We need a robot cell that stands in front of a large CNC lathe and feeds it through the night. The buyers are contract turning shops. Most of their work is flanges and discs, 180 to 260 mm across and up to 75 mm thick, but some parts weigh as much as 120 kg. The arm is to be our own design, so that we can service it for its whole life. It must carry 210 kg at the tool mounting and reach 2.4 m to the wrist, because longer lathes will follow. The mounting is ISO 9409-1-125, since shops bring their own tools, but we supply a gripper with every cell. The cell holds four Euro pallets, 800 x 1,200 x 144 mm, with up to 800 kg of parts on each. A forklift changes them from one end.

The first lathe is 4.3 m long. Its chuck axis is 1,380 mm above the floor and 530 mm behind the front face. The door opening is 1,440 mm wide, and the farther chuck's jaws end 240 mm inside its left edge. Keep the cell within 3.3 m along the lathe and 2.5 m out from its face with the doors shut, and under 8 t. Setters still do one-offs by hand, so they must be able to free 800 mm of that opening without tools and without shifting the cell. Expect chips and coolant mist. Supply is 400 V three-phase, fused at 32 A, with 15 kW for us. It has to pass ISO 10218-2.

We'll build 20 a year, and each may cost us 180,000 euros to build. We have an ordinary machine builder's shop for cutting, machining, sheet work, welding and painting, and the usual outside firms for castings, forgings, mouldings, extrusions, gears, grinding, heat treatment and electronics.

**Design reasoning**

**What the floor space decides**

Four pallets, an arm and a place to present the work must share 3.3 m along the lathe. Stacking the pallets in a rack is the first step. The arm's foot is 610 mm wide, so standing it beside the rack would stretch the cell from 2.92 m to 3.53 m, which is over the limit. So the arm stands on top of the rack, on a 50 mm plate 1,660 mm above the floor, and takes no floor of its own.

The price is height. The shoulder is at 2,330 mm, and the elbow works above the walls.

**Getting a pallet out from under the arm**

The arm can't pick inside the rack below its own feet. A lift on the rack's front carries two telescopic forks, which travel 810 mm each way. They draw a pallet out, then hold it on the far side of the lift, 1.3 m from the arm's first axis.

There, 825 kg of pallet and parts hangs 1.22 m out from the lift's rails, a moment of 9.9 kN m. Two carriages on each of two rails, 330 mm apart, share it: 9.9 / 0.33 / 2 = 15 kN each, and about 2 kN more for the lift itself, against a rating of 49.5 kN.

Pallet, parts and an estimated 300 kg of lift weigh 11 kN. Two ball screws of 10 mm lead carry them. One 30 N m motor gives 2π x 30 / 0.01 = 18.8 kN before losses, and there are two, both with brakes.

The four levels are 330 mm apart. The top pallet is the tightest: its deck is 108 mm below the rack's header, and it must rise about 20 mm to clear its locators. That leaves 88 mm for parts. On the other levels the forks pass over the parts when they fetch the pallet above, and reach 75 mm below it: 330 - 144 - 75 = 111 mm is left.

**A rack that is also the robot's pedestal**

With 210 kg at 2.4 m, the arm tips its plate with about 11 kN m. The cell's 7 t, acting some 0.7 m inside the base's edge, resists with about 48 kN m before the floor anchors help. Tipping is easily held, so stiffness governs.

The columns are solid 120 mm bars, joined on each side by a 70 mm web. They are mild steel, sawn or flame cut and welded, with no tooling to pay for at 20 cells a year. Solid bar also takes tapped holes anywhere. The lift rails' seats are milled after welding, which removes the weld's distortion.

**Holding 210 kg at 2.4 m**

The upper arm is 1,075 mm long. The forearm is 1,280 mm, set 225 mm above the elbow. With the upper arm 76 degrees forward, the wrist is 312 + 1,043 + 1,300 = 2,655 mm out.

The shoulder, J2, is the hard axis. At 2.4 m the worst pose has the forearm nearly level and the upper arm 47 degrees forward. With its centre at the flange, the payload takes 210 x 9.81 x 2.30 = 4.7 kN m, and the links add an estimated 4.4. Alone, the reducer would need 9.1 kN m, nearly twice the rating of the 4.9 kN m one. A spring balancer beside the turret pulls with 19.6 kN on a lever of 227 mm, which gives 4.5 kN m. About 4.7 kN m is left for the reducer.

That margin also settles where the wrist motors go. Moving two 10 kg motors from the elbow out to the wrist would add about 0.25 kN m and use up what J2 has left. All three wrist motors therefore sit at the elbow and drive three concentric shafts through the forearm.

**Six axes against their loads**

Continuous drive torque is motor torque x ratio x 0.75. All axes use bought cycloidal reducers, whose own bearings carry the joint.

- J1: 30 x 148 x 0.75 = 3.3 kN m. It lifts nothing. Its peak of 8 kN m brings about 2,400 kg m² to 120 degrees a second in 0.6 s.
- J2: 30 x 221 x 0.75 = 5.0, limited to 4.9 by the reducer. It needs 4.7.
- J3: 30 x 217 x 0.75 = 4.9. It needs about 4.4.
- J4 and J5: 12 x 165 and 12 x 162, each x 0.75, give about 1.5, limited to 1.4 by the reducers. A 120 kg part in our gripper needs about 1.2.
- J6: 12 x 104 x 0.75 = 0.94, limited to 0.75. It needs about 0.5.

J1 to J3 and both lift screws use the same motor, and the three wrist axes share a smaller one. Two motor types for eight places serve the cost aim.

**A thin shaft at 2,970 rpm**

The innermost shaft turns J6. It is 20 mm thick and runs 1.09 m between needle bearings, so it would whirl at about 2,040 rpm. Full speed is 220 / 6 x 81 = 2,970 rpm. A rubber-mounted bronze bush at mid-span halves the free length. With rigid support that raises the limit fourfold; the rubber takes back some of it. How much must be worked out, as the limit has to stay above 2,970 rpm.

**Castings for the arm, sheet for the walls**

The foot, turret, upper arm, elbow housing, forearm, neck and head are sand-cast ductile iron. They are hollow, with machined seats and bosses on several sides. Welding them would mean many fitted plates, and 20 sets a year repay simple patterns but no dies. The process asks for draft, rounded inside corners, core openings and about 3 mm of stock on machined faces. Walls are 15 mm in the turret and 13 mm in the upper arm.

The wall panels are 2 mm steel, laser cut, bent and coated, on welded tube posts. The windows are 8 mm polycarbonate.

**Letting the setter in**

The wall before the lathe's door must get out of the way. Its side is 1.9 m long, so as a swinging door it would sweep 1.9 m of the gangway. Instead, that part of the guard slides 930 mm behind the fixed front, on two profile rails and two floor rollers. This frees 892 mm of the lathe's opening, measured to the door handle. The forks must be empty and centred first.

The sliding guard, the side door and the loading door each have a solenoid lock. The safety relay draws the bolts only at standstill, and both hinged doors have an escape button inside.

**The gripper**

Four jaws close together on ball screws, driven by one gearmotor through a crown gear. Its 48 N m becomes 6 N m at each screw. With a 5 mm lead and a fifth lost to friction, each jaw presses with 6 kN. At a friction of 0.15 the four hold 3.6 kN, three times the weight of a 120 kg part. They grip from 156 to 290 mm.

**Cables, chips and coolant**

The arm's cables rise through a fixed pipe in the hollow J1, which keeps them out of the gears and grease. They run along the upper arm and loop over the elbow. The tool cable has a spring retractor on the forearm. Lip seals close the turning joints. One wrist shaft crosses an open gap between neck and head, so its bearings are sealed.

**Order of assembly**

The base plate is levelled first, then come the cabinets, rack, lift and arm plate. The arm goes up joint by joint. The forearm is built on the bench, because its gears are pressed on while the shafts' tails can still be backed. The gripper follows, then platform, walls and cables. For service, a jack screw through the balancer's cap takes the spring load off its pin.

**Check against the brief**

- Discs of 180 to 260 mm, 75 mm thick: met, with 156 to 290 mm and 88 mm.
- Parts to 120 kg: missed in the full store. Arm and gripper hold them, but a steel part of that weight that fits the jaws is at least 230 mm thick, and even the lower levels leave no more than 111 mm. The cell's program therefore needs a mode for such jobs, not written yet: the pallet above is left out, and the forks don't enter its place. At least 330 + 88 = 418 mm is then free between the empty ledges, at the cost of one pallet's place.
- 210 kg at 2.4 m: not shown. At the flange J2 comes to 4.7 of 4.9 kN m, but links 5% heavier than estimated use that up. Their masses must be summed from the model, and the balancer's springs stiffened if they are over. With the load's centre 0.1 m beyond the flange, J2 is at its rating; a longer load must hang from a bent wrist or stay closer in. At the full 2,655 mm J2 needs about 5.0, so the arm shouldn't dwell there fully loaded. In any pose the load's centre must stay within 0.65 m of the J5 axis and 0.36 m of the J6 axis.
- Reach: met, 2,655 mm against 2,400.
- Tool mounting: met, ISO 9409-1-125, with M10 holes and an 80 mm pilot.
- Four pallets of 800 kg: missed for want of height. The forks are rated for 1,000 kg, but each pallet has room for only one layer of 75 mm discs, under 450 kg of steel. A second layer needs 150 mm: 150 - 111 = 39 mm more on each of the three lower levels and 150 - 88 = 62 mm more on top, so the rack must grow by at least 3 x 39 + 62 = 179 mm, and by some running clearance. Columns, webs, lift rails, lift screws and loading door grow with it. The arm then stands higher, and its reach into the lathe and down to the pallets has to be worked out again.
- Forklift from one end: to be tested. The door's opening is 1,420 mm wide, but the rack's columns stand 1,220 mm apart and leave a pallet only 10 mm a side. The rear columns' outer edges are therefore bevelled, 25 mm deep over 45 mm, so that a pallet enters with 35 mm a side. The bevels are cut into the columns themselves, as the shut door stands 8 mm behind them. The door post away from the hinges stands 30 mm outside the column's face; at 10 mm the pallet would strike it before it met the bevel. The cell stops while the door is open.
- Reaching the farther chuck: met; its jaws are 2.07 m from J1 and 0.95 m below the shoulder, so 2.0 m from the shoulder, and the arm spans 2.37 m.
- Space: met, 2.92 m by 2.24 m, within 3.3 by 2.5.
- Mass: met, 7 t of 8.
- Freeing 800 mm: met, 892 mm.
- Chips and coolant: missed so far. Inside the walls, the switch cabinet's lid is vented and the lift's screws and rails lie bare; closed cooling and bellows must be added, then tested.
- Supply: 400 V and 32 A met: 15,000 / (1.73 x 400) = 22 A for the arm's controller leaves 10 A for the 24 V supply and the gripper. The arm's controller alone is rated 15 kVA, so holding 15 kW is to be tested. Raising a full pallet at 0.25 m/s takes another 11 x 0.25 = 2.8 kW before losses, and the forks' motor is rated 1 kW, so the controller must keep the arm still while either runs, which costs cycle time. The cycle still moves them together and has to be laid out anew, with the balancer's travel checked at each step.
- ISO 10218-2: to be assessed. The arm passes over walls 2,460 mm high, and its elbow axis can stand at 3.4 m. No stop on J1 alone can prevent that, so the controller is bought with safety-rated axis and space limits, which let arm and load past the walls only into the lathe. Should J1's limit fail, a sleeved pin under the turret meets a horn on the foot at 169 degrees either way, before the cables are overwound. J1's peak of 8 kN m presses the pin with 8 / 0.268 = 30 kN. At 120 degrees a second the loaded arm brings 0.5 x 2,400 x 2.09² = 5.2 kJ. The pin's sleeve is 7 mm thick: even squeezed flat, it presses with 5.2 / 0.007 = 740 kN, which shears the 30 mm pin. A damper with a longer stroke is needed and isn't in the model yet. J2 and J3 stop on like pins and need the same sum.
- Stiffness at the tool: to be tested.
- Through the night: not shown. A pallet takes 3 x 4 = 12 discs of 260 mm, so the store holds 48; we must ask the buyers for their minutes a part.
- Service for life: motors and reducers unscrew, but the reducers' life has to be worked out.
- 180,000 euros: not costed. Shared motors, bought reducers, plain bar and plate, and untooled sheet serve it.

We can't release the cell until the taller rack, the cycle under the power rule, the J1 damper and the covers against coolant are worked out. The model that follows has none of them.

design.py (build123d, millimetres) builds the pieces and their assembly, and ends with product, the parts list, where each made piece names the folder of its shop programs. Its other words: bodies: what moves as one, the first standing still; joins: how the copies of a body hold; joints: a tree, each at 0 in the pose drawn; stops: copies that meet at the end of a range; loops: pins that close a linkage; couples: gears, screws, belts and cables; springs: their two ends; cables: drawn only; order: each copy with the way it comes from, and how far; show: about six seconds of the product at work; stands: false if it is held, hung or bolted down; mounted: what a wall, door or bench holds; carries: the load of its use; yearly: how many are made in a year; spec: the ratings, loads, sizes and flows of such a product; drives: what moves each axis; tools: tool points with their payload; tolerances: datums, sizes and fits that matter, by piece. Part 1 of 6:

FILE: design.py
"""Machine tending cell: a six-axis arm of 210 kg on a pallet rack with lift and forks, behind a telescopic guard."""

import math
from bisect import bisect
from collections import defaultdict, namedtuple
from contextlib import contextmanager
from functools import cache, partial, wraps
from itertools import accumulate

from build123d import *


X, Y, Z = Vector(1, 0, 0), Vector(0, 1, 0), Vector(0, 0, 1)
CUT, KEEP = Mode.SUBTRACT, Mode.INTERSECT
CLEARANCE = {3: 3.4, 4: 4.5, 5: 5.5, 6: 6.6, 8: 9, 10: 11, 12: 13.5, 16: 17.5, 20: 22}
PITCH = {3: 0.5, 4: 0.7, 5: 0.8, 6: 1, 8: 1.25, 10: 1.5, 12: 1.75, 16: 2, 20: 2.5, 22: 1, 24: 3, 32: 1.5}
HEAD = {3: 5.5, 4: 7, 5: 8.5, 6: 10, 8: 13, 10: 16, 12: 18, 16: 24, 20: 30}  # ISO 4762
NUT = {5: (8, 4.7), 6: (10, 5.2), 8: (13, 6.8), 12: (18, 10.8)}  # ISO 4032: across flats, height
TIGHT, SNUG = 0.02, 0.014  # a shaft's oversize in a press fit, and in a ball bearing
PLAY = 0.06  # a shaft's undersize in a pilot or plain bearing
DRAFT, PAD_DRAFT = math.tan(math.radians(1.5)), 3  # as a slope, and in degrees
STOCK, BLEND = 3, 4  # left on castings for machining; the radius of their inside corners
SHEET, POST_RADIUS = 2, 4  # the panels' inner bend radius equals their thickness
TOOLING = 11  # holes by which a casting is screwed to the machine's table
FACE_MILL = 63
BACKLASH = 0.08  # of all gears, in modules

# ---------------------------------------------------------------- features
# Planes are named by their axis: a point (u, v) is (y, z) across X, (x, z) across Y and (x, y) across Z.

Hole = namedtuple("Hole", "at into d depth kind")  # kind: drill, tap, ream, bore, flat (a counterbore) or stud (a male thread)
Pocket = namedtuple("Pocket", "up floor face mouth")
FEATURES = defaultdict(lambda: defaultdict(list))
building = []


def piece(make):
    """Builds a piece once, and keeps its holes, pockets and profiles for its programs."""

    @cache
    @wraps(make)
    def built(*sizes):
        building.append(FEATURES[make.__name__, sizes])
        part = make(*sizes)
        part.features = lambda kind, kept=building.pop(): kept[kind]
        return part

    return built


def note(kind, feature):
    if building:
        building[-1][kind].append(feature)


def spot(axis, level, u=0, v=0):
    return Vector(level, u, v) if axis.X else Vector(u, level, v) if axis.Y else Vector(u, v, level)


def spots(axis, level, points):
    return tuple(spot(axis, level, u, v) for u, v in points)


def ring(d, angles, u=0, v=0):
    """Points on a circle: at the given angles, or so many evenly spaced, half a step off the u axis."""
    angles = [360 / angles * (k + 0.5) for k in range(angles)] if isinstance(angles, int) else angles
    return [(u + d / 2 * math.cos(math.radians(a)), v + d / 2 * math.sin(math.radians(a))) for a in angles]


def corners(du, dv, u=0, v=0):
    return [(u + i * du / 2, v + j * dv / 2) for i, j in ((-1, -1), (1, -1), (1, 1), (-1, 1))]


def rect(u0, u1, v0, v1, r=0):
    return [(u0, v0, r), (u1, v0, r), (u1, v1, r), (u0, v1, r)]


def square(side, r=0, u=0, v=0):
    return rect(u - side / 2, u + side / 2, v - side / 2, v + side / 2, r)


def rounded_wire(points, radii):
    """A closed line through the points, with a radius at each corner."""
    edges, ends = [], []
    for k, (p, r) in enumerate(zip(points, radii)):
        a, b = (points[k - 1] - p).normalized(), (points[(k + 1) % len(points)] - p).normalized()
        half = math.radians(a.get_angle(b)) / 2
        back = r / math.tan(half) if r else 0
        ends.append((p + a * back, p + (a + b).normalized() * (r / math.sin(half) - r) if r else None, p + b * back))
    for k, (start, mid, end) in enumerate(ends):
        if (start - ends[k - 1][2]).length > 1e-6:
            edges.append(Edge.make_line(ends[k - 1][2], start))
        if mid is not None:
            edges.append(Edge.make_three_point_arc(start, mid, end))
    return Wire(edges)


def sketch(axis, level, outline):
    """A face from corners (u, v) or (u, v, radius), or from a circle (u, v, diameter)."""
    if isinstance(outline, tuple):
        return Face(Wire.make_circle(outline[2] / 2, Plane(spot(axis, level, *outline[:2]), z_dir=axis)))
    return Face(rounded_wire([spot(axis, level, *p[:2]) for p in outline], [p[2] if len(p) > 2 else 0 for p in outline]))


def slab(axis, a, b, outline, mode=Mode.ADD):
    face = sketch(axis, a, outline)
    note("sketch", face)
    extrude(face, amount=abs(b - a), dir=spot(axis, b - a).normalized(), mode=mode)


def disc(axis, a, b, d, u=0, v=0, mode=Mode.ADD):
    slab(axis, a, b, (u, v, d), mode)


def block(x0, x1, y0, y1, z0, z1, mode=Mode.ADD):
    slab(Z, z0, z1, rect(x0, x1, y0, y1), mode)


def turn(axis, profile, u=0, v=0, mode=Mode.ADD):
    """Revolves corners (radius, level) or (radius, level, corner radius) about the axis through (u, v)."""
    face = Face(rounded_wire([spot(axis, p[1], u + p[0], v) for p in profile], [p[2] if len(p) > 2 else 0 for p in profile]))
    note("profile", rounded_wire([Vector(*p[:2]) for p in profile], [p[2] if len(p) > 2 else 0 for p in profile]))
    revolve(face, Axis(spot(axis, 0, u, v), spot(axis, 1)), mode=mode)


def bush(bore, d, a, b):
    return [(bore / 2, a), (d / 2, a), (d / 2, b), (bore / 2, b)]


def boss(axis, a, b, d, u=0, v=0, mode=Mode.ADD, edge=0):
    """A round boss of a casting, d across at its root a, with draft."""
    turn(axis, [(0, a), (d / 2, a), (d / 2 - 1.5 * DRAFT * abs(b - a), b, edge), (0, b)], u, v, mode)


def pad(axis, a, b, outline, mode=Mode.ADD):
    """A pad of a casting on a rectangle with round corners, with draft from its root a."""
    face, out = sketch(axis, a, outline), spot(axis, b - a).normalized()
    extrude(face if face.normal_at().dot(out) > 0 else -face, amount=abs(b - a), taper=PAD_DRAFT, mode=mode)


def blend(casting, r=BLEND):
    """Rounds the corners where the last feature meets the casting."""
    fillet(casting.edges(Select.NEW), r)


def drafted(low, high, reach, pull_first=True):
    """The section of a wall from low to high that thins both ways from the parting, as (pull, across) or (across, pull)."""
    lean = DRAFT * reach
    points = [(0, low - lean), (reach, low), (reach, high), (0, high + lean), (-reach, high), (-reach, low)]
    return points if pull_first else [p[::-1] for p in points]


def drill(points, into, d, depth, kind="drill"):
    for p in points:
        note("hole", Hole(p, into, d, depth, kind))
    with Locations(*[Plane(p, z_dir=into) for p in points]):
        Cylinder(d / 2, depth, align=(Align.CENTER, Align.CENTER, Align.MIN), mode=Mode.ADD if kind == "stud" else CUT)


def pocket(up, floor, *outlines, mouth=None):
    """Mills the outlines down to the floor, from the side up. A bore has a lead-in at its mouth."""
    way = sum(up)
    for outline in outlines:
        face = sketch(up, floor, outline)
        note("pocket", Pocket(up, floor, face, mouth))
        extrude(face, amount=1000, dir=up, mode=CUT)
        if mouth is not None:
            u, v, d = outline
            add(Solid.make_cone(d / 2 - 1, d / 2 + 1, 2, Plane(spot(up, mouth - way * 1.6, u, v), z_dir=up)), mode=CUT)


def fold(axis, a, b, path, t=SHEET, r=None):
    """Sheet bent along the path, from level a to b. Its thickness lies to the left of the path."""
    r = r or t
    ways = [Vector(q[0] - p[0], q[1] - p[1]).normalized() for p, q in zip(path, path[1:])]
    near, far = [], []
    for k, p in enumerate(path):
        before, after = ways[max(k - 1, 0)], ways[min(k, len(ways) - 1)]
        side, shift = before.cross(after).Z, Z.cross(before + after) * (t / (1 + before.dot(after)))
        radii = (0, 0) if abs(side) < 1e-9 else (r + t, r) if side > 0 else (r, r + t)
        near.append((*p, radii[0]))
        far.append((p[0] + shift.X, p[1] + shift.Y, radii[1]))
    slab(axis, a, b, near + far[::-1])


def tray(x0, x1, z0, z1, left, right, top=0, bottom=0, r=SHEET):
    """A panel whose face lies in y = 0, with flanges of the given depths toward +y."""
    relief = r + SHEET + 1
    fold(Z, z0 + relief * bool(bottom), z1 - relief * bool(top), [(x0, left), (x0, 0), (x1, 0), (x1, right)], r=r)
    if top or bottom:
        fold(X, x0 + relief, x1 - relief, [(top, z1)] * bool(top) + [(0, z1), (0, z0)] + [(bottom, z0)] * bool(bottom), r=r)


def hollow_bar(axis, a, b, w, h, wall, u=0, v=0):
    """A length of rectangular tube, w along u and h along v."""
    note("wall", wall)
    slab(axis, a, b, rect(u - w / 2, u + w / 2, v - h / 2, v + h / 2, 1.5 * wall))
    slab(axis, a, b, rect(u - w / 2 + wall, u + w / 2 - wall, v - h / 2 + wall, v + h / 2 - wall, 0.5 * wall), CUT)


def tooth_gap(module, count):
    """The gap between two involute teeth of 20 degrees about Z, centred on +X."""
    pitch = module * count / 2
    base, root, tip = pitch * math.cos(math.radians(20)), pitch - 1.25 * module, pitch + 1.2 * module
    roll = lambda r: math.tan(math.acos(min(base / r, 1))) - math.acos(min(base / r, 1))
    half_gap = lambda r: (math.pi / 2 + BACKLASH) * module / (2 * pitch) - roll(pitch) + roll(r)
    polar = lambda r, angle: Vector(r * math.cos(angle), r * math.sin(angle))
    low = max(base, root)
    flanks = [[polar(r, side * half_gap(r)) for r in (low, low + 0.4 * (tip - low), tip)] for side in (1, -1)]
    feet = [polar(root, side * half_gap(low)) for side in (1, -1)]
    edges = [Edge.make_three_point_arc(*f) for f in flanks] + [Edge.make_line(*feet), Edge.make_line(flanks[0][2], flanks[1][2])]
    edges += [Edge.make_line(foot, f[0]) for foot, f in zip(feet, flanks) if low > root]
    return Face(Wire(edges))


def cut_teeth(module, count, a, b):
    """Spur teeth on a blank about Z, with a tooth centred on +X."""
    gap = Pos(Z=a) * tooth_gap(module, count)
    note("teeth", (module, count, a, b, BACKLASH * module))
    extrude([gap.rotate(Axis.Z, 360 / count * (k + 0.5)) for k in range(count)], amount=b - a, dir=Z, mode=CUT)


def keyway(bore, width, depth, a, b):
    """A keyway along +X in a bore about Z."""
    note("keyway", (width, bore / 2 + depth, a, b))
    block(0, bore / 2 + depth, -width / 2, width / 2, a, b, CUT)


class Bolts(namedtuple("Bolts", "points out d grip length kind", defaults=["Screw"])):
    """A group of screws: where their heads bear, the way out, thread, the length they clamp and their own."""

    def clear(self, above=0):
        drill([p + self.out * above for p in self.points], -self.out, CLEARANCE[self.d], self.grip + above)

    def sink(self, depth):
        drill([p + self.out * depth for p in self.points], -self.out, HEAD[self.d] + 2, depth, "flat")

    def tap(self, depth=None):
        drill([p - self.out * self.grip for p in self.points], -self.out, self.d, depth or self.length - self.grip + max(2, math.ceil(1.5 * PITCH[self.d] + 0.1)), "tap")

    def some(self, which, **changed):
        return self._replace(points=[self.points[k] for k in which], **changed)

    def moved(self, place):
        return self._replace(points=[point(place, p) for p in self.points], out=way(place, self.out))

    def seen_from(self, place):
        return self.moved(place.inverse())


def bolts(out, level, points, d, grip, length, kind="Screw"):
    return Bolts(spots(out, level, points), out, d, grip, length, kind)


def point(place, p=(0, 0, 0)):
    return (place * Pos(p)).position


def way(place, direction):
    return Vector(*[round(c, 9) for c in point(place, direction) - place.position])


def facing(origin, z, x=None):
    """A place with its Z along z."""
    return Plane(origin, x_dir=x or (Y if abs(z.X) > 0.9 else X), z_dir=z).location


# ---------------------------------------------------------------- sculpted bodies


def section(x, y0, y1, z0, z1, n, mid, slope, side):
    """The outline across X at x: y0 to y1 wide at height mid, z0 to z1 high. n: 2 an ellipse, 3 full, 6 nearly square; (above, below) if they differ. Both halves lean in from mid by slope, the draft."""
    y, half, edges = (y0 + y1) / 2, (y1 - y0) / 2, []
    for high, power in zip((z1 - mid, z0 - mid), n if isinstance(n, tuple) else (n, n)):
        if abs(high) < 1e-6:
            edges.append(Edge.make_line((x, y1, mid), (x, y0, mid)))
            continue
        lean = min(slope * abs(high), 0.6 * half)
        turns = [k * math.pi / 400 for k in range(401)]
        rise = [abs(math.sin(t)) ** (2 / power) if 0 < k < 400 else 0 for k, t in enumerate(turns)]
        fine = [Vector(x, y + (half - lean * r) * math.copysign(abs(math.cos(t)) ** (2 / power), math.cos(t)), mid + high * r) for t, r in zip(turns, rise)]
        run = [0, *accumulate((b - a).length for a, b in zip(fine, fine[1:]))]
        spots = [(bisect(run, s := run[-1] * k / 12) - 1, s) for k in range(1, 12)]
        points = [fine[0], *(fine[i] + (fine[i + 1] - fine[i]) * ((s - run[i]) / (run[i + 1] - run[i])) for i, s in spots), fine[-1]]
        ways = [Vector(0, -lean, way * high).normalized() * (run[-1] / 12) for way in (1, -1)]
        edges.append(Edge.make_spline(points, ways, parameters=list(range(13)), scale=False))
    return Wire([edges[side < 0], Edge.make_line((x, y0, mid), (x, y1, mid))] if side else edges)


def rounded(s, depth, how):
    """Rows that close the end s over depth: a "dome", a barrel about "y" or "z" (which narrows at its tip, for draft), or "flat" with an edge of that radius."""
    x, y0, y1, z0, z1, n, mid = s
    y, out = (y0 + y1) / 2, []
    for f in (0.12, 0.2, 0.3, 0.4, 0.5, 0.6, 0.7, 0.8, 0.87, 0.93, 0.97, 0.99, 1):
        fy, fz = {"dome": (f, f), "y": (1, f), "z": (f, 1 - (1 - f) ** 4 * 1.3), "flat": (1, 1)}[how]
        edge = abs(depth) * (1 - f) * (how == "flat")
        out.append((x + depth * (1 - math.sqrt(1 - f * f)), y + (y0 - y) * fy + edge, y + (y1 - y) * fy - edge, mid + (z0 - mid) * fz + edge, mid + (z1 - mid) * fz - edge, n, mid))
    return out


def even(rows):
    """Rows at even steps, on curves that pass through the given ones and never overshoot them: a loft through uneven sections bulges."""
    flat = [(*r[:5], *(r[5] if isinstance(r[5], tuple) else (r[5], r[5])), r[6]) for r in rows]
    steps = [math.hypot(b[0] - a[0], max(abs(v - u) for u, v in zip(a[1:5], b[1:5]))) for a, b in zip(flat, flat[1:])]
    rates = [[(v - u) / h for u, v in zip(a, b)] for a, b, h in zip(flat, flat[1:], steps)]
    slopes = [rates[0], *([2 * p * q / (p + q) if p * q > 0 else 0 for p, q in zip(a, b)] for a, b in zip(rates, rates[1:])), rates[-1]]
    out, count = [], min(max(round(sum(steps) / 15), 20), 40)
    for i in range(count):
        s, k = i * sum(steps) / (count - 1), 0
        while k < len(steps) - 1 and s > steps[k]:
            s, k = s - steps[k], k + 1
        t, h = s / steps[k], steps[k]
        r = [(1 + 2 * t) * (1 - t) ** 2 * a + t * (1 - t) ** 2 * h * p + t * t * (3 - 2 * t) * b + t * t * (t - 1) * h * q for a, b, p, q in zip(flat[k], flat[k + 1], slopes[k], slopes[k + 1])]
        out.append((*r[:5], (r[5], r[6]), r[7]))
    return out


def laid(rows, wall, start, end, past):
    rows = [(*r[:5], r[5] if len(r) > 5 else 2.5, r[6] if len(r) > 6 else (r[3] + r[4]) / 2) for r in rows]
    if wall:
        slope = lambda k, i: (rows[min(k + 1, len(rows) - 1)][i] - rows[max(k - 1, 0)][i]) / (rows[min(k + 1, len(rows) - 1)][0] - rows[max(k - 1, 0)][0])
        rows = [(r[0], *(r[i] + wall * math.hypot(1, slope(k, i)) * (1 if i % 2 else -1) for i in range(1, 5)), *r[5:]) for k, r in enumerate(rows)]
    for way, how in ((1, start), (-1, end)):
        first, rest = (rows[0], rows[1:]) if way > 0 else (rows[-1], rows[-2::-1])
        first = (first[0] + way * (wall if how else -past * bool(wall)), *first[1:])
        rows = ((rounded(first, way * max(how[0] - wall, 1), how[1]) if how else [first]) + rest)[::way]
    return even(rows)


def body(rows, wall=0.0, start=None, end=None, side=0, past=1.0, draft=1.5, at=Plane.XY, span=40):
    """A smooth solid along X through rows (x, y0, y1, z0, z1, n, mid); n and mid may be left off; mid = z0 (a flat bottom) is for solid bodies with square or dome ends only.
    start, end: (depth, "dome", "y", "z" or "flat") closes that end inside the first or last x, round or with an edge radius, and the next row lies further in than depth; None cuts it square and leaves it open.
    With wall: the room inside, which runs past an open end. side: 1 or -1 gives only what lies above or below mid; a room then reaches 1 past it, so that a half shell is the one less the other. at: where X, Y and Z lie. span: sections to a loft."""
    rows = [(*r[:6], r[6] - side * bool(wall)) for r in laid(rows, wall, start, end, past)]
    near = [(rows[max(k - 1, 0)], rows[min(k + 1, len(rows) - 1)]) for k in range(len(rows))]
    steep = [min(math.hypot(1, max(abs(b[1] - a[1]), abs(b[2] - a[2])) / (b[0] - a[0])), 4) for a, b in near]
    wires = [at * section(*r, math.tan(math.radians(draft)) * s, side) for r, s in zip(rows, steep)]
    first, *rest = (Solid.make_loft(wires[k:k + span + 1]) for k in range(0, len(wires) - 1, span))
    return first.fuse(*rest).solid() if rest else first


# ---------------------------------------------------------------- the arm's axes
# Each link has its own frame: X along the link, Y to the arm's left.

ARM_AT = (1882, 1420, 1660)  # J1 on the arm plate
SHOULDER_OUT, SHOULDER_UP, UPPER_ARM, ELBOW_UP, FOREARM, WRIST = 312, 670, 1075, 225, 1280, 215
TURN, LEAN, RISE, ROLL, BEND, TWIST = 8, 41, 7.5, -3, 58, 2

FOOT_FRAME = Pos(ARM_AT) * Rot(Z=180)
TURRET_FRAME = FOOT_FRAME * Rot(Z=TURN)
SHOULDER = Pos(SHOULDER_OUT, 0, SHOULDER_UP) * Rot(Y=-90 - LEAN)
ARM_FRAME = TURRET_FRAME * SHOULDER
ELBOW = Pos(UPPER_ARM, 0, 0) * Rot(Y=90 + LEAN - RISE)
ELBOW_FRAME = ARM_FRAME * ELBOW
NECK_FRAME = ELBOW_FRAME * Pos(FOREARM, 0, ELBOW_UP) * Rot(X=ROLL)
HEAD_FRAME = NECK_FRAME * Rot(Y=BEND)
TOOL_FRAME = HEAD_FRAME * Pos(WRIST, 0, 0) * Rot(X=TWIST)

# ---------------------------------------------------------------- servo motors (bought; flange at z = 0, shaft toward +Z)

Motor = namedtuple("Motor", "flange plate pilot circle bolt body brake cap shaft reach key bearing")
MAIN_MOTOR = Motor(174, 18, 114.3, 200, 12, 228, 40, 50, 32, 58, 10, (35, 72, 17))
WRIST_MOTOR = Motor(130, 12, 110, 145, 8, 130, 28, 38, 24, 90, 8, (25, 52, 15))
KEY_RISE, SLIP, SET_SCREW_AT = 3, 0.03, 15  # how far a motor's key stands out, its shaft's undersize, and where a pinion's set screw bears


def motor_bolts(m, place):
    return bolts(-Z, -m.plate, ring(m.circle, 4), m.bolt, m.plate, 35 if m is MAIN_MOTOR else 25).moved(place)


def octagon(flats):
    return ring(flats / math.cos(math.pi / 8), 8)


def motor_bearings(m):
    return -2 - m.bearing[2], 2 - m.body


@piece
def make_motor_housing(m):
    bore, seat, width = m.bearing
    with BuildPart() as housing:
        slab(Z, -m.plate, 0, square(m.flange, 0.11 * m.flange))
        slab(Z, -m.body - m.brake, 0, octagon(m.flange - 2))
        turn(Z, [(0, 0), (m.pilot / 2 - PLAY / 2, 0), (m.pilot / 2 - PLAY / 2, 3), (m.pilot / 2 - 1, 4), (0, 4)])
        slab(X, m.flange / 2 - 2, m.flange / 2 + 22, square(36, 6, 0, 25 - m.body))  # power and brake socket
        disc(Z, width + 6 - m.body, -width - 6, m.flange - 24, mode=CUT)
        disc(Z, -m.body - m.brake, -m.body - 2, m.flange - 30, mode=CUT)
        disc(Z, 2 - m.body, -2, seat, mode=CUT)
        disc(Z, -m.body - 2, 4, bore + 1, mode=CUT)
        motor_bolts(m, Pos()).clear()
    return housing.part


@piece
def make_motor_stator(m):
    end = m.bearing[2] + 12
    with BuildPart() as stator:
        turn(Z, bush(m.flange / 2 + 1, m.flange - 24, end + 14 - m.body, -end - 14))
        turn(Z, bush(m.flange / 2 + 8, m.flange - 34, end - m.body, -end))  # the winding's heads
    return stator.part


@piece
def make_motor_rotor(m):
    end = m.bearing[2] + 26
    with BuildPart() as rotor:
        turn(Z, [(0, m.reach), (m.shaft / 2 - 1, m.reach), ((m.shaft - SLIP) / 2, m.reach - 1), ((m.shaft - SLIP) / 2, 4), (0, 4)])
        disc(Z, -m.body, 4, m.bearing[0] - PLAY)
        disc(Z, end - m.body, -end, m.flange / 2)
        disc(Z, -m.body - m.brake - 18, -m.body, 16)
        block(0, m.shaft / 2 + KEY_RISE - 0.2, -m.key / 2, m.key / 2, 10, m.reach - 4)
    return rotor.part


@piece
def make_ring(bore, d, width):
    with BuildPart() as plain:
        turn(Z, bush(bore, d, 0, width))
    return plain.part


@piece
def make_bearing_ring(bore, d, width, outer):
    wall, gap = 0.15 * (d - bore), PLAY * outer
    seat, land = (d / 2, d / 2 - wall) if outer else (bore / 2, bore / 2 + wall)
    crest, a, b = d / 2 - 0.6 * wall + gap, width / 4 - gap, 3 * width / 4 + gap
    with BuildPart() as half:
        turn(Z, [(seat, 0), (land, 0), (land, a), (crest, a), (crest, b), (land, b), (land, width), (seat, width)])
    return half.part


@piece
def make_motor_cap(m):
    with BuildPart() as cap:
        loft([sketch(Z, 0, octagon(m.flange - 4)), sketch(Z, -0.4 * m.cap, octagon(m.flange - 8)), sketch(Z, -m.cap, octagon(0.7 * m.flange))], ruled=True)
        disc(X, m.flange / 2 - 20, m.flange / 2 + 12, 22, 0, -14)  # encoder socket
        disc(Z, 4 - m.cap, 0, 0.62 * m.flange, mode=CUT)
    return cap.part


# ---------------------------------------------------------------- cycloidal reducers (bought; carrier's face at z = 0, body toward -Z)

Reducer = namedtuple("Reducer", "flange body carrier length case seat waist bore ratio case_bolts carrier_bolts")
CASE_TO_TURRET = [60 + 15 * k for k in range(6)] + [-22.5, -37.5, -52.5, -127.5, -142.5, -157.5]
J2_RING = [p for g in range(3) for p in ring(216, [120 * g + 15 + 18 * k for k in range(6)])]
J3_RING = [p for g in range(3) for k in range(7) for p in ring(188 + 18 * (k % 2), [120 * g + 16 + 13 * k])]
J5_RING, J5_DOWELS = ring(98, [0] + [side + 24 * k for side in (-120, 48) for k in range(4)]), ring(98, [-24, 24])
TOOL_RING = ring(125, [30 * k for k in range(12) if k % 6])  # ISO 9409-1-125: its six holes, and four more on the same grid
J6_CORNERS = ring(184, [90 * q + a for q in range(4) for a in (35, 55)])
J1_REDUCER = Reducer(440, 370, 340, 101, (10, 103), (10, 95), 268, 130, 75, bolts(-Z, -135, ring(410, [-a for a in CASE_TO_TURRET]), 12, 40, 65), bolts(-Z, -84, ring(240, 12), 16, 84, 110))
J2_REDUCER = Reducer(325, 280, 260, 133, (25, 135), (35, 65), 130, 40, 221, bolts(Z, -35, ring(303, 16), 12, 30, 50), bolts(Z, 45, J2_RING, 16, 45, 70))
J3_REDUCER = Reducer(325, 280, 260, 128, (25, 130), (35, 65), 130, 40, 217, bolts(Z, -35, ring(303, 16), 12, 30, 50), bolts(Z, 90, J3_RING, 12, 90, 110))
J4_REDUCER = Reducer(222, 176, 160, 85, (12, 87), (20, 65), 96, 64, 55, bolts(Z, -20, ring(200, 16), 10, 45, 60), bolts(Z, 30, ring(140, 12), 10, 30, 45))
J5_REDUCER = Reducer(208, 170, 150, 76, (3, 74), (39, 57), 116, 25, 81, bolts(-Z, -48, ring(190, 12), 8, 9, 25), bolts(-Z, -65, J5_RING, 10, 65, 80))
J6_REDUCER = Reducer(168, 130, 116, 68, (20, 70), (30, 55), 56, 20, 81, bolts(Z, -30, J6_CORNERS, 8, 25, 40), bolts(Z, 20, TOOL_RING, 10, 20, 35))
J5_COVER_BOLTS = bolts(-Z, -67, ring(194, [30, 120, 210, 300]), 6, 10, 20)
J6_PLUG = bolts(Z, -8, [(0, 0)], 12, 0, 16)  # in the pilot's floor; an anvil reaches the input through its hole
TOOL_FLANGE, TOOL_PILOT, TOOL_DOWEL_AT, NECK_BORE = 160, 80, 62.5, 74
DOWEL_SEAT, J5_DOWEL_DEPTH = 10.05, 13  # the J5 dowels are pressed into the carrier, and slip into the neck
DIAMOND_D, DIAMOND_SHANK = 9.95, 6  # the tool's dowel is a diamond pin: the pilot centres the spacer, and the pin only clocks it


def races(r):
    """Where the main bearings lie: their bore, outside, width, and the depth of each; then the discs' thickness."""
    outside, width = r.carrier - 4, round(r.length / 8)
    first, second = r.case[0] + 10, r.length - 3 - width
    return max(round(0.84 * outside), r.waist + 4), outside, width, first, second, (second - first - width - 5) / 2


@piece
def make_reducer_case(r):
    (front, back), (top, seat) = r.case, r.seat
    outside = r.body / 2 - PLAY / 2
    with BuildPart() as case:
        turn(Z, [(r.carrier / 2 + 5, -front), (outside - 1, -front), (outside, -front - 1), (outside, 1 - back), (outside - 1, -back), (r.carrier / 2 - 2 + PLAY, -back),
                 (r.carrier / 2 - 2 + PLAY, -front - 11), (r.carrier / 2 + 5, -front - 11)])
        with BuildPart():
            slab(Z, -seat, -top, square(r.flange, 26) if r is J6_REDUCER else (0, 0, r.flange))
            disc(Z, -seat, -top, r.body - 4, mode=CUT)
        if r is J1_REDUCER:
            r.case_bolts.tap()
        else:
            r.case_bolts.clear()
        if r is J5_REDUCER:
            r.case_bolts.sink(9)
            J5_COVER_BOLTS.tap()
    return case.part


@piece
def make_reducer_carrier(r):
    bore, _, width, first, second, _ = races(r)
    hole, outside = r.bore / 2 + PLAY, r.carrier / 2 - PLAY / 2
    with BuildPart() as carrier:
        turn(Z, [(hole, 0), (outside - 1, 0), (outside, -1), (outside, -first), (bore / 2, -first), (bore / 2, -first - width - 1), (r.waist / 2, -first - width - 1),
                 (r.waist / 2, 1 - second), (bore / 2, 1 - second), (bore / 2, -r.length), (hole, -r.length)])
        if r is J6_REDUCER:
            turn(Z, [(0, 0), (TOOL_FLANGE / 2 - 1, 0), (TOOL_FLANGE / 2, -1), (TOOL_FLANGE / 2, -19), (0, -19)])
            disc(Z, -8, 0, TOOL_PILOT, mode=CUT)
            drill([spot(Z, 0, TOOL_DOWEL_AT)], -Z, 10, 12, "ream")
            J6_PLUG.tap(11)
        disc(Z, -r.length + 8 - PLAY, -r.length + 16 + PLAY, r.bore + 9, mode=CUT)
        if r is J5_REDUCER:
            turn(Z, bush(NECK_BORE - 12, NECK_BORE - PLAY, 0, 4))
            drill(spots(Z, 0, J5_DOWELS), -Z, 10, J5_DOWEL_DEPTH, "ream")
        if r.carrier_bolts.out.Z > 0:
            r.carrier_bolts.tap()
        else:
            r.carrier_bolts.clear()
            r.carrier_bolts.sink(r.length - r.carrier_bolts.grip)
    return carrier.part


Key = namedtuple("Key", "width height length seat")
KEY_3, KEY_5, KEY_6 = Key(3, 3, 12, 1.8), Key(5, 5, 20, 3), Key(6, 6, 18, 3.5)  # DIN 6885-1
LOW_KEY = Key(8, 5, 18, 3.1)  # DIN 6885-3, for the hollow shafts
BEVEL_SEAT, BEVEL_KEY_AT, BEVEL_BACK, J5_WHEEL_SEAT, J4_SHAFT_D = 15, -27, -39, 20, 50  # the J6 bevels' keys and backs lie so far behind their cones' tips
MOTOR_BEHIND = {J2_REDUCER.ratio: 245, J3_REDUCER.ratio: 210}  # from the carrier's face to the motor's flange


def groove(key):
    """The width and depth of a key's way in a hub."""
    return key.width, key.height - key.seat + 0.2


def fitted_key(key, d, middle):
    """The key of a bought shaft about Z."""
    block(0, d / 2 + key.height - key.seat, -key.width / 2, key.width / 2, middle - key.length / 2, middle + key.length / 2)


@piece
def make_reducer_input(r):
    """The input gear of the first stage, with the end by which it is driven."""
    m, d = MAIN_MOTOR, r.bore
    with BuildPart() as gear:
        disc(Z, -r.length - 2, -r.case[0] - 10, d)
        disc(Z, -r.length + 8, -r.length + 16, d + 8)
        if r is J1_REDUCER:
            disc(Z, -135, -r.length - 2, d + 2 * TIGHT)
            disc(Z, -108, -r.length - 1, d + 10)
            block(0, d / 2 + KEY_RISE - 0.2, -m.key / 2, m.key / 2, -132, -110)
            disc(Z, -135, 0, d - 24, mode=CUT)
        elif r is J4_REDUCER:
            disc(Z, -r.length - 2, 0, J4_SHAFT_D, mode=CUT)
            keyway(J4_SHAFT_D, *groove(LOW_KEY), -r.length - 2, 0)
        elif r is J5_REDUCER:
            shoulder = NECK_LEFT - J5_WHEEL.length  # it holds the bevel wheel clear of the carrier
            disc(Z, -20, shoulder, d)
            disc(Z, shoulder, shoulder + KEY_6.length, J5_WHEEL_SEAT + TIGHT)
            fitted_key(KEY_6, J5_WHEEL_SEAT, shoulder + KEY_6.length / 2)
        elif r is J6_REDUCER:
            tip = CROSS_X - WRIST
            disc(Z, tip - BEVEL_BACK, -r.length, d)
            disc(Z, tip + 15, tip - BEVEL_BACK, BEVEL_SEAT + TIGHT)
            fitted_key(KEY_5, BEVEL_SEAT, tip - BEVEL_KEY_AT)
        else:
            flange = -MOTOR_BEHIND[r.ratio]
            disc(Z, flange + 8, -r.length - 2, 52)
            disc(Z, flange, flange + m.reach + 2, m.shaft, mode=CUT)
            keyway(m.shaft, m.key, KEY_RISE, flange, flange + m.reach + 2)
    return gear.part



FOOT_SIDE, FOOT_PLATE, FOOT_TOP, FOOT_BACK, CABLE_WAY = 610, 36, 170, -465, 80
PIPE_D, PIPE_FOOT, PIPE_TOP, SEAL_D, SEAL_Z = 90, 142, 326, 110, (310, 322)  # the fixed centre pipe keeps the cables from the gears, and the grease from the cables
J1_PLACE = facing((0, 0, FOOT_TOP), -Z)
FOOT_BOLTS = bolts(Z, FOOT_PLATE - 3, corners(530, 380) + corners(380, 530), 20, FOOT_PLATE - 3, 65)
FOOT_TOOLING, DECK_DRAINS = spots(Z, FOOT_PLATE, corners(530, 530)), spots(Z, FOOT_TOP + 8, ring(290, 8))
BOX_W, BOX_H = 300, 150
PANEL_PLACE = Pos(FOOT_BACK, 0, -STOCK) * Rot(Y=PAD_DRAFT) * facing((0, 0, BOX_H / 2), -X)  # on the box's drafted back
PANEL_BOLTS = bolts(Z, 3, corners(256, 104), 6, 3, 16)


@cache
def foot_casting():
    with BuildPart() as outside:
        pad(Z, -STOCK, FOOT_PLATE, square(FOOT_SIDE, 45))
        turn(Z, [(0, 20), (250, 20), (238, 60, 30), (226, FOOT_TOP + 8, 14), (0, FOOT_TOP + 8)])
        blend(outside, 6)
        pad(Z, -STOCK, BOX_H, rect(FOOT_BACK, -150, -BOX_W / 2, BOX_W / 2, 18))
        blend(outside)
        pad(Z, 120, 258, rect(-300, -190, -41, 41, 12))  # the horn that stops J1
    with BuildPart() as core:
        turn(Z, [(0, -60), (216, -60), (220, -STOCK), (206, 130, 25), (CABLE_WAY / 2, 130), (CABLE_WAY / 2, FOOT_TOP + 8), (CABLE_WAY / 2 - 2, 230), (0, 230)])
        slab(X, FOOT_BACK + 22, -150, rect(-124, 124, 16, BOX_H - 16, 12))
        slab(X, FOOT_BACK - 40, -300, rect(-112, 112, 30, BOX_H - 34, 12))
    return outside.part, core.part


@piece
def make_foot():
    outside, core = foot_casting()
    with BuildPart() as foot:
        add(outside)
        add(core, mode=CUT)
        pocket(-Z, 0, rect(FOOT_BACK - 60, FOOT_SIDE, -FOOT_SIDE, FOOT_SIDE))
        pocket(Z, FOOT_TOP + 5, (0, 0, 460))
        for side in (Y, -Y):
            pocket(side, side.Y * J1_HORN, rect(-320, -215, 200, 300))
        pocket(Z, FOOT_TOP, (0, 0, J1_REDUCER.carrier), mouth=FOOT_TOP + 5)
        pocket(Z, PIPE_FOOT, (0, 0, PIPE_D), mouth=FOOT_TOP)
        pocket(Z, FOOT_BOLTS.grip, *[(p.X, p.Y, 40) for p in FOOT_BOLTS.points])
        FOOT_BOLTS.clear()
        J1_REDUCER.carrier_bolts.moved(J1_PLACE).tap()
        PANEL_BOLTS.moved(PANEL_PLACE).tap()
        drill(FOOT_TOOLING, -Z, TOOLING, FOOT_PLATE + STOCK)
        drill(DECK_DRAINS, -Z, TOOLING, 48)
    return foot.part


@piece
def make_centre_pipe():
    r, bore = PIPE_D / 2 + 2 * TIGHT, CABLE_WAY / 2 + 1
    with BuildPart() as pipe:
        turn(Z, [(bore + 1, PIPE_FOOT), (r - 1, PIPE_FOOT), (r, PIPE_FOOT + 2), (r, PIPE_TOP - 3), (r - 1, PIPE_TOP), (bore + 2, PIPE_TOP), (bore, PIPE_TOP - 2), (bore, PIPE_FOOT + 1)])
    return pipe.part


SOCKETS = [(-75, 0), (-25, 0), (25, 0)]
BATTERY_AT = (82, 0)
BATTERY_BOLTS = bolts(Z, 3, corners(40, 64, *BATTERY_AT)[::2], 4, 3, 10)


@piece
def make_connector_plate():
    with BuildPart() as plate:
        slab(Z, 0, 3, rect(-138, 138, -64, 64, 8))
        PANEL_BOLTS.clear()
        BATTERY_BOLTS.clear()
        drill(spots(Z, 3, SOCKETS), -Z, 32.3, 3)
    return plate.part


@piece
def make_socket():
    """A circular socket with its mated plug, for a hole of 32."""
    with BuildPart() as socket:
        turn(Z, [(0, -25), (14, -25), (14, -12), (16, -12), (16, 3), (21, 3), (21, 30), (17, 34), (17, 55), (0, 55)])
        note("hole", Hole(Vector(0, 0, 0), -Z, 32, 12, "stud"))
    return socket.part


@piece
def make_battery_box():
    with BuildPart() as box:
        slab(Z, -135, 0, rect(-26, 26, -38, 38, 6))
        BATTERY_BOLTS.moved(Pos(-BATTERY_AT[0], 0)).tap()
    return box.part


Stage = namedtuple("Stage", "module pinion wheel")
J1_STAGE, CHEEK_STAGE = Stage(3, 35, 69), Stage(2, 50, 50)  # the heads of the J1 carrier's screws pass the centre gear's teeth
WRIST_STAGES = {4: Stage(2, 24, 72), 5: Stage(2, 32, 64), 6: Stage(2, 42, 54)}


def centres(stage):
    return stage.module * (stage.pinion + stage.wheel) / 2


@piece
def make_wheel(stage, bore, width, key, key_depth):
    tip = stage.module * (stage.wheel + 2) / 2
    with BuildPart() as wheel:
        turn(Z, [(bore / 2 + 0.6, 0), (tip, 0), (tip, width), (bore / 2 + 0.6, width), (bore / 2, width - 0.6), (bore / 2, 0.6)])
        keyway(bore, key, key_depth, 0, width)
        cut_teeth(stage.module, stage.wheel, 0, width)
    return wheel.part


@piece
def make_pinion(stage, m, start, end):
    """On the motor's shaft; start and end of its teeth are measured from the motor's flange."""
    tip, hub, bore = stage.module * (stage.pinion + 2) / 2, m.shaft / 2 + 8.5, m.shaft / 2
    with BuildPart() as pinion:
        turn(Z, [(bore + 0.6, 6), (hub - 1, 6), (hub, 7), (hub, start), (tip, start), (tip, end), (bore, end), (bore, 6.6)])
        keyway(m.shaft, m.key, KEY_RISE, 6, end)
        cut_teeth(stage.module, stage.pinion, start, end)
        drill([Vector(-hub, 0, SET_SCREW_AT)], X, 6, hub - bore + 1, "tap")
    return pinion.part



TABLE_D, TABLE_LOW, RIM_TOP, TABLE_TOP = 510, 265, 307, 344
J1_MOTOR_PLACE = facing((0, -centres(J1_STAGE), TABLE_TOP), -Z, -X)
CARRIER_Y, BARREL_Y = 215, 150  # J2 and J3: the carrier's face and the case's seat
J2_PLACE = facing((SHOULDER_OUT, CARRIER_Y, SHOULDER_UP), Y)
J2_MOTOR_Y = CARRIER_Y - MOTOR_BEHIND[J2_REDUCER.ratio]
J2_MOTOR_PLACE = facing((SHOULDER_OUT, J2_MOTOR_Y, SHOULDER_UP), Y, -X)
TRUNNION_AT, TRUNNION_D, TRUNNION_Y, BUSH_D, BUSH_L = (-150, 590), 90, (-49, 67), 100, 50
J1_PLUGS, J2_PLUGS = bolts(Z, RIM_TOP, [(-70, 145), (70, 145)], 12, 0, 16), bolts(-Y, J2_MOTOR_Y, ring(204, [90, 270], SHOULDER_OUT, SHOULDER_UP), 12, 0, 16)  # grease in and out
LEFT_WINDOW, RIGHT_WINDOW = (165, 440), (40, 520)
TURRET_TOOLING, TABLE_TOOLING = spots(Y, 90, [(-170, 420), (-60, 420), (-30, 620), (60, 630)]), spots(Z, RIM_TOP + 8, ring(480, [75, 105, 150, 210, 235, 305, 330]))
SIDEWAYS = Plane((0, 0, 0), x_dir=X, z_dir=Y)  # for bodies that part in y: rows are x, -z, -z, y, y
TURRET_ROWS = [(x, -z1, -z0, y0, y1, 5, 0) for x, z0, z1, y0, y1 in [
    (-226, 305, 640, -42, 62), (-150, 292, 672, -48, 65), (-60, 286, 690, -52, 70), (30, 286, 712, -52, 73), (130, 290, 762, -50, 104),
    (200, 305, 790, -40, 112), (280, 380, 790, -26, 110), (370, 500, 770, -22, 100)]]
TURRET_ENDS = dict(start=(30, "flat"), end=(30, "flat"), at=SIDEWAYS)
TURRET_WALL = 15


def barrel(d, right, u=0, v=0, mode=Mode.ADD):
    """A joint's barrel about Y, up to the reducer's seat."""
    left = BARREL_Y + STOCK
    turn(Y, [(0, right), *[(d / 2 + DRAFT * right, right)] * (right < 0), (d / 2, 0), (d / 2 - DRAFT * left, left), (0, left)], u, v, mode)


def trunnion_boss(mode=Mode.ADD):
    right, left = TRUNNION_Y[0] - STOCK, TRUNNION_Y[1] + STOCK
    turn(Y, [(0, right), (68, right), (70, 0), (68, left), (0, left)], *TRUNNION_AT, mode)


@cache
def turret_casting():
    with BuildPart() as outside:
        disc(Z, 240, 370, TABLE_D)
        slab(Z, 240, 370, [(0, -70), (292, -38, 20), (298, 0), (292, 38, 20), (0, 70)])  # a lug for J1's stop pin
        slab(X, -300, 300, drafted(TABLE_LOW - 2, RIM_TOP, 260), KEEP)
        with BuildPart():
            disc(Z, 280, 370, 290)
            slab(Z, 280, 370, [(-100, 0), (-92, -250, 20), (92, -250, 20), (100, 0)])
            slab(X, -300, 300, drafted(290, TABLE_TOP + 2, 260), KEEP)
            slab(X, -300, 300, [(0, 400), (0, 336), (160, 324), (160, 400)], CUT)
        with BuildPart():
            add(body(TURRET_ROWS, **TURRET_ENDS))
            slab(Z, 200, 900, drafted(-222, 600, 120, False), KEEP)
        barrel(360, J2_MOTOR_Y - STOCK, SHOULDER_OUT, SHOULDER_UP)
        trunnion_boss()
        boss(Y, BARREL_Y + 10, 2, J2_REDUCER.body - 5, SHOULDER_OUT, SHOULDER_UP, CUT, 12)
        turn(Y, [(0, -70), (45, -70), (42.5, 0), (46, 110), (0, 110)], *TRUNNION_AT, CUT)
    with BuildPart() as core:
        add(body(TURRET_ROWS, TURRET_WALL, **TURRET_ENDS))
        block(-206, 400, -100, 200, RIM_TOP, 900, KEEP)
        block(-300, TRUNNION_AT[0], -100, 200, TRUNNION_AT[1], 900, CUT)
        disc(Z, 200, 328, 280, mode=CUT)
        disc(Y, -100, 200, 320, SHOULDER_OUT, SHOULDER_UP, CUT)
        disc(Y, -100, 200, 134, *TRUNNION_AT, CUT)
        turn(Z, [(0, 190), (178, 198), (178, 283, 6), (122, 285, 6), (120, 308, 6), (40, 310), (40, 390), (0, 390)])
        disc(Z, 278, 324, 130, 0, -centres(J1_STAGE))
        boss(Y, 30, 160, 88, *LEFT_WINDOW)
        boss(Y, 10, -100, 88, *RIGHT_WINDOW)
    return outside.part, core.part


@piece
def make_turret():
    outside, core = turret_casting()
    rim, shoulder = J1_REDUCER.case_bolts.moved(J1_PLACE), (SHOULDER_OUT, SHOULDER_UP)
    with BuildPart() as turret:
        add(outside)
        add(core, mode=CUT)
        pocket(-Z, TABLE_LOW, (0, 0, 600))
        pocket(-Z, TABLE_LOW + 26, (J1_STOP_AT, 0, STOP_PIN_D), mouth=TABLE_LOW)
        pocket(-Z, TABLE_LOW + 9, (0, 0, J1_REDUCER.body), mouth=TABLE_LOW)
        pocket(-Z, SEAL_Z[1], (0, 0, SEAL_D), mouth=SEAL_Z[0])
        pocket(-Z, PIPE_TOP + 3, (0, 0, PIPE_D + 4))
        pocket(Z, TABLE_TOP, rect(-97, 97, -300, -68, 16))
        pocket(Z, TABLE_LOW + 8, (0, -centres(J1_STAGE), MAIN_MOTOR.pilot), mouth=TABLE_TOP)
        pocket(Z, rim.points[0].Z, *[(p.X, p.Y, 26) for p in rim.points])
        pocket(Z, RIM_TOP, *[(p.X, p.Y, 26) for p in J1_PLUGS.points])
        pocket(Y, BARREL_Y, (*shoulder, 440))
        pocket(Y, BARREL_Y - 72, (*shoulder, J2_REDUCER.body), mouth=BARREL_Y)
        pocket(Y, TRUNNION_Y[1], (*TRUNNION_AT, 200))
        pocket(Y, 3, (*TRUNNION_AT, BUSH_D - 0.6), mouth=TRUNNION_Y[1])
        pocket(-Y, J2_MOTOR_Y, (*shoulder, 240))
        pocket(-Y, 4, (*shoulder, MAIN_MOTOR.pilot), mouth=J2_MOTOR_Y)
        pocket(-Y, TRUNNION_Y[0], (*TRUNNION_AT, 124))
        pocket(-Y, 4, (*TRUNNION_AT, BUSH_D - 0.6), mouth=TRUNNION_Y[0])
        drill([spot(Y, TRUNNION_Y[0], *TRUNNION_AT)], Y, BUSH_D, TRUNNION_Y[1] - TRUNNION_Y[0] + 1, "bore")  # both bushes' seats in one pass
        rim.clear()
        motor_bolts(MAIN_MOTOR, J1_MOTOR_PLACE).tap()
        motor_bolts(MAIN_MOTOR, J2_MOTOR_PLACE).tap()
        J2_REDUCER.case_bolts.moved(J2_PLACE).tap()
        J1_PLUGS.tap(24)
        J2_PLUGS.tap(33)
        drill(TURRET_TOOLING, -Y, 13, 150)
        drill(TABLE_TOOLING, -Z, TOOLING, 60)
    return turret.part


# ---------------------------------------------------------------- upper arm

ARM_PARTING, ARM_WALL, ARM_INNER, ARM_OUTER = 256, 13, 201, 325
ARM_ROWS = [(x, -back, -front, inner, ARM_OUTER, 6, ARM_PARTING) for x, front, back, inner in [
    (-190, -190, 190, ARM_INNER), (20, -196, 186, ARM_INNER), (110, -208, 148, ARM_INNER), (195, -216, 100, 196), (300, -214, 74, 160), (430, -202, 68, 158),
    (560, -191, 68, 172), (700, -185, 73, 192), (820, -180, 86, 200), (930, -176, 120, ARM_INNER), (1010, -174, 158, ARM_INNER), (1065, -173, 173, ARM_INNER), (1249, -172, 174, ARM_INNER)]]
ARM_ENDS = dict(start=(190, "z"), end=(174, "z"), draft=3, at=SIDEWAYS, span=13)
LUG_AT, LUG_Y, PIN_SEAT, PIN_D = (-41, 231), (250, 300), 45, 35
HARNESS_Z, RIB_TOP, HUB_FLOOR = -72, 356, ARM_PARTING + 6
COVER_BOLTS = bolts(Y, RIB_TOP + 3, corners(200, 124, 532, HARNESS_Z - 6), 8, 3, 20)
STRAP_SPAN, STRAP_W, STRAP_H, STRAP_T = 116, 44, 30, 3
STRAP_BOLTS = bolts(Z, STRAP_T, corners(22, STRAP_SPAN), 6, STRAP_T, 16)
ARM_STRAP = facing((925, 330, HARNESS_Z + 6), Y)
ARM_BOSSES = spots(Y, ARM_OUTER + 5, [(848, -150), (735, -150), (874, 50), (758, 34), (293, -152), (293, 24)])  # for the user's fittings
CORE_HOLES, HUB_DISHES = [(300, -66), (800, -56)], [(0, 272, J2_REDUCER), (UPPER_ARM, 248, J3_REDUCER)]
J2_ON_ARM, J3_ON_ARM = facing((0, CARRIER_Y, 0), Y), facing((UPPER_ARM, CARRIER_Y, 0), Y)

# End stops: a pin with a soft sleeve on the arm meets sectors under the reducers' case screws. Angles lie in the reducers' frames.
STOP_CIRCLE, STOP_OFFSET, STOP_PIN_D, SLEEVE_D, SLEEVE_L, STOP_FACE = 380, -8, 30, 44, 24, 205
SECTOR_T, SECTOR_REACH, J2_SECTORS, J3_SECTOR = 10, 43, (22.5, 157.5), 315  # the pin's centre stays SECTOR_REACH from a sector's middle
SECTOR_NOSE = SECTOR_REACH - math.degrees(math.asin(SLEEVE_D / STOP_CIRCLE))
SECTOR_BOLTS = J2_REDUCER.case_bolts.some(range(-2, 2), grip=J2_REDUCER.case_bolts.grip + SECTOR_T, length=60).moved(Pos(Z=SECTOR_T))
STOP_PINS = [point(place, (*ring(STOP_CIRCLE, [a + STOP_OFFSET])[0], STOP_FACE - CARRIER_Y)) for place, a in ((J2_ON_ARM, 0), (J3_ON_ARM, 180))]
J2_RANGE = (J2_SECTORS[1] - 270 + SECTOR_REACH - STOP_OFFSET, J2_SECTORS[0] + 90 - SECTOR_REACH - STOP_OFFSET)  # the arm's lean forward; the controller keeps to -60 and 76
J3_RANGE = (J3_SECTOR - 450 + SECTOR_REACH - STOP_OFFSET, J3_SECTOR - 90 - SECTOR_REACH - STOP_OFFSET)  # against the upper arm; with J2 that gives -132 to 180 from the level
J1_STOP_AT, J1_HORN = 268, 30  # J1's pin hangs from the turret, so far from the axis; half the width of the horn that it meets at the foot's back
J1_RANGE = 180 - math.degrees(math.asin((J1_HORN + SLEEVE_D / 2) / J1_STOP_AT))  # either way from straight ahead; the controller keeps to 165


@cache
def upper_arm_casting():
    with BuildPart() as outside:
        add(body(ARM_ROWS, **ARM_ENDS))
        turn(Y, [(0, LUG_Y[0] - STOCK), (44.6, LUG_Y[0] - STOCK), (45, ARM_PARTING), (43, LUG_Y[1] + STOCK), (0, LUG_Y[1] + STOCK)], *LUG_AT)
        with BuildPart():
            slab(Y, LUG_Y[0] - 2, ARM_PARTING, [(-110, 120), (LUG_AT[0] - 36, LUG_AT[1]), (LUG_AT[0] + 36, LUG_AT[1]), (40, 130)])
            loft([sketch(Y, y, [(-110 + s, 120), (LUG_AT[0] - 36 + s, LUG_AT[1]), (LUG_AT[0] + 36 - s, LUG_AT[1]), (40 - s, 130)]) for y, s in ((ARM_PARTING, 0), (LUG_Y[1] - 4, 2))], ruled=True)
        for v in {p.Z for p in COVER_BOLTS.points}:
            pad(Y, 300, RIB_TOP + STOCK, rect(414, 650, v - 15, v + 15, 12))
            blend(outside)
        for v in {round(p.Z) for p in STRAP_BOLTS.moved(ARM_STRAP).points}:
            pad(Y, 300, 330 + STOCK, rect(901, 949, v - 13, v + 13, 7))
            blend(outside)
        for p in ARM_BOSSES:
            boss(Y, 290, p.Y, 32, p.X, p.Z)
            blend(outside)
        for u, d, r in HUB_DISHES:
            boss(Y, 340, CARRIER_Y + r.carrier_bolts.grip + STOCK, d, u, 0, CUT, 3)
            boss(Y, 190, CARRIER_Y - STOCK, d - 22, u, 0, CUT)
        boss(Y, 320, HUB_FLOOR, 168, UPPER_ARM, 0, CUT, 2)
    with BuildPart() as core:
        add(body(ARM_ROWS, ARM_WALL, **ARM_ENDS))
        for u, d, _ in HUB_DISHES:
            disc(Y, 100, 400, d + 2 * ARM_WALL, u, 0, CUT)
        for p in STOP_PINS:
            disc(Y, 100, 238, 60, p.X, p.Z, CUT)
        for u, v in CORE_HOLES:
            boss(Y, 240, 120, 64, u, v)
    return outside.part, core.part.solids().sort_by(SortBy.VOLUME)[-1]


@piece
def make_upper_arm():
    outside, core = upper_arm_casting()
    with BuildPart() as arm:
        add(outside)
        add(core, mode=CUT)
        for r, u, d, place in ((J2_REDUCER, 0, 258, J2_ON_ARM), (J3_REDUCER, UPPER_ARM, 234, J3_ON_ARM)):
            pocket(-Y, STOP_FACE, (u, 0, r.flange + 5))
            pocket(-Y, CARRIER_Y, (u, 0, r.carrier))
            pocket(Y, CARRIER_Y + r.carrier_bolts.grip, (u, 0, d))
            r.carrier_bolts.moved(place).clear()
        for p in STOP_PINS:
            pocket(-Y, STOP_FACE, (p.X, p.Z, SLEEVE_D + 16))
            pocket(-Y, STOP_FACE + 26, (p.X, p.Z, STOP_PIN_D), mouth=STOP_FACE)
        pocket(-Y, LUG_Y[0], (*LUG_AT, 80))
        pocket(Y, LUG_Y[1], (*LUG_AT, 64))
        pocket(Y, LUG_Y[0] - 1, (*LUG_AT, PIN_SEAT), mouth=LUG_Y[1])
        pocket(Y, RIB_TOP, rect(370, 700, -200, 50))
        pocket(Y, 330, rect(888, 990, -170, 25, 11))
        COVER_BOLTS.tap()
        STRAP_BOLTS.moved(ARM_STRAP).tap()
        drill(ARM_BOSSES, -Y, 13, 176)  # right through, for the screws that hold it on the table
    return arm.part


@piece
def make_stop_sector():
    """In its reducer's frame, about +X."""
    seat, inner, band, outer = -J2_REDUCER.seat[0], J2_REDUCER.body + 2, J2_REDUCER.flange + 5, STOP_CIRCLE + 28
    with BuildPart() as sector:
        for d, half in ((band, SECTOR_NOSE + 4), (outer, SECTOR_NOSE)):
            with BuildPart():
                disc(Z, seat, seat + SECTOR_T, d)
                slab(Z, seat, seat + SECTOR_T, [(0, 0), *ring(2 * outer, [-half, half])], KEEP)
        disc(Z, seat, seat + SECTOR_T, inner, mode=CUT)
        SECTOR_BOLTS.clear()
    return sector.part


@piece
def make_stop_pin():
    """Z points out of the arm."""
    r = STOP_PIN_D / 2 + TIGHT
    with BuildPart() as pin:
        turn(Z, [(0, -26), (r - 1, -26), (r, -24), (r, SLEEVE_L), (r + 3, SLEEVE_L), (r + 3, SLEEVE_L + 3), (r + 2, SLEEVE_L + 4), (0, SLEEVE_L + 4)])
    return pin.part


@piece
def make_harness_cover():
    with BuildPart() as cover:
        slab(Z, 0, 3, rect(-114, 114, -76, 76, 12))
        drill(spots(Z, 3, corners(200, 124)), -Z, CLEARANCE[8], 3)
    return cover.part


@piece
def make_strap():
    inner, end = STRAP_SPAN / 2 - 16, STRAP_SPAN / 2 + 12
    with BuildPart() as strap:
        fold(X, -STRAP_W / 2, STRAP_W / 2, [(-end, 0), (-inner, 0), (-inner, STRAP_H), (inner, STRAP_H), (inner, 0), (end, 0)], STRAP_T)
        STRAP_BOLTS.clear()
    return strap.part


# ---------------------------------------------------------------- balancer (X toward the lug, from the trunnion)

BALANCER_Y, CAN_D, CAN_WALL, CAN_FRONT, CAN_BACK, ROD_D, CAP_T = 225, 292, 12.5, 150, -464, 40, 20
TUBE_PLAY = 1.2  # a side, in the can's raw bore
Spring = namedtuple("Spring", "d wire coils hand")
OUTER_SPRING, INNER_SPRING = Spring(256, 24, 9, 1), Spring(200, 19, 12, -1)  # together 47 N/mm: 14 to 25 kN over J2's range
PIN_AT = point(SHOULDER, (LUG_AT[0], BALANCER_Y, LUG_AT[1]))
PULL = PIN_AT - Vector(TRUNNION_AT[0], BALANCER_Y, TRUNNION_AT[1])
BALANCER_FRAME = TURRET_FRAME * Pos(TRUNNION_AT[0], BALANCER_Y, TRUNNION_AT[1]) * Rot(Y=-math.degrees(math.atan2(PULL.Z, PULL.X)))
ROD_L, EYE_REACH, EYE_W, PISTON_T, PISTON_BORE = 630, 52, 25, 22, 42
ROD_END = PULL.length - EYE_REACH  # where the rod meets its eye
PISTON_FACE = ROD_END - ROD_L + PISTON_T
CAP_BOLTS = bolts(-X, CAN_BACK - CAP_T, ring(CAN_D - CAN_WALL, 12), 6, CAP_T, 35)
TRUNNION_BOLTS = bolts(-Y, TRUNNION_Y[0] - 8.3 - BALANCER_Y, ring(50, 3), 8, 8, 20)
SADDLE_D, JACK = 170, 24  # the trunnion's foot on the can; the thread by which a jack screw takes the springs' load off the lug pin
PIN_END = BALANCER_Y - EYE_W / 2 - 0.3 - LUG_Y[1]
PIN_BOLT = bolts(-Z, PIN_END - 4, [(0, 0)], 12, 4, 25)


@piece
def make_balancer_can():
    with BuildPart() as can:
        turn(X, bush(CAN_D - 2 * CAN_WALL, CAN_D, CAN_BACK, CAN_FRONT))
        CAP_BOLTS.tap()
    return can.part
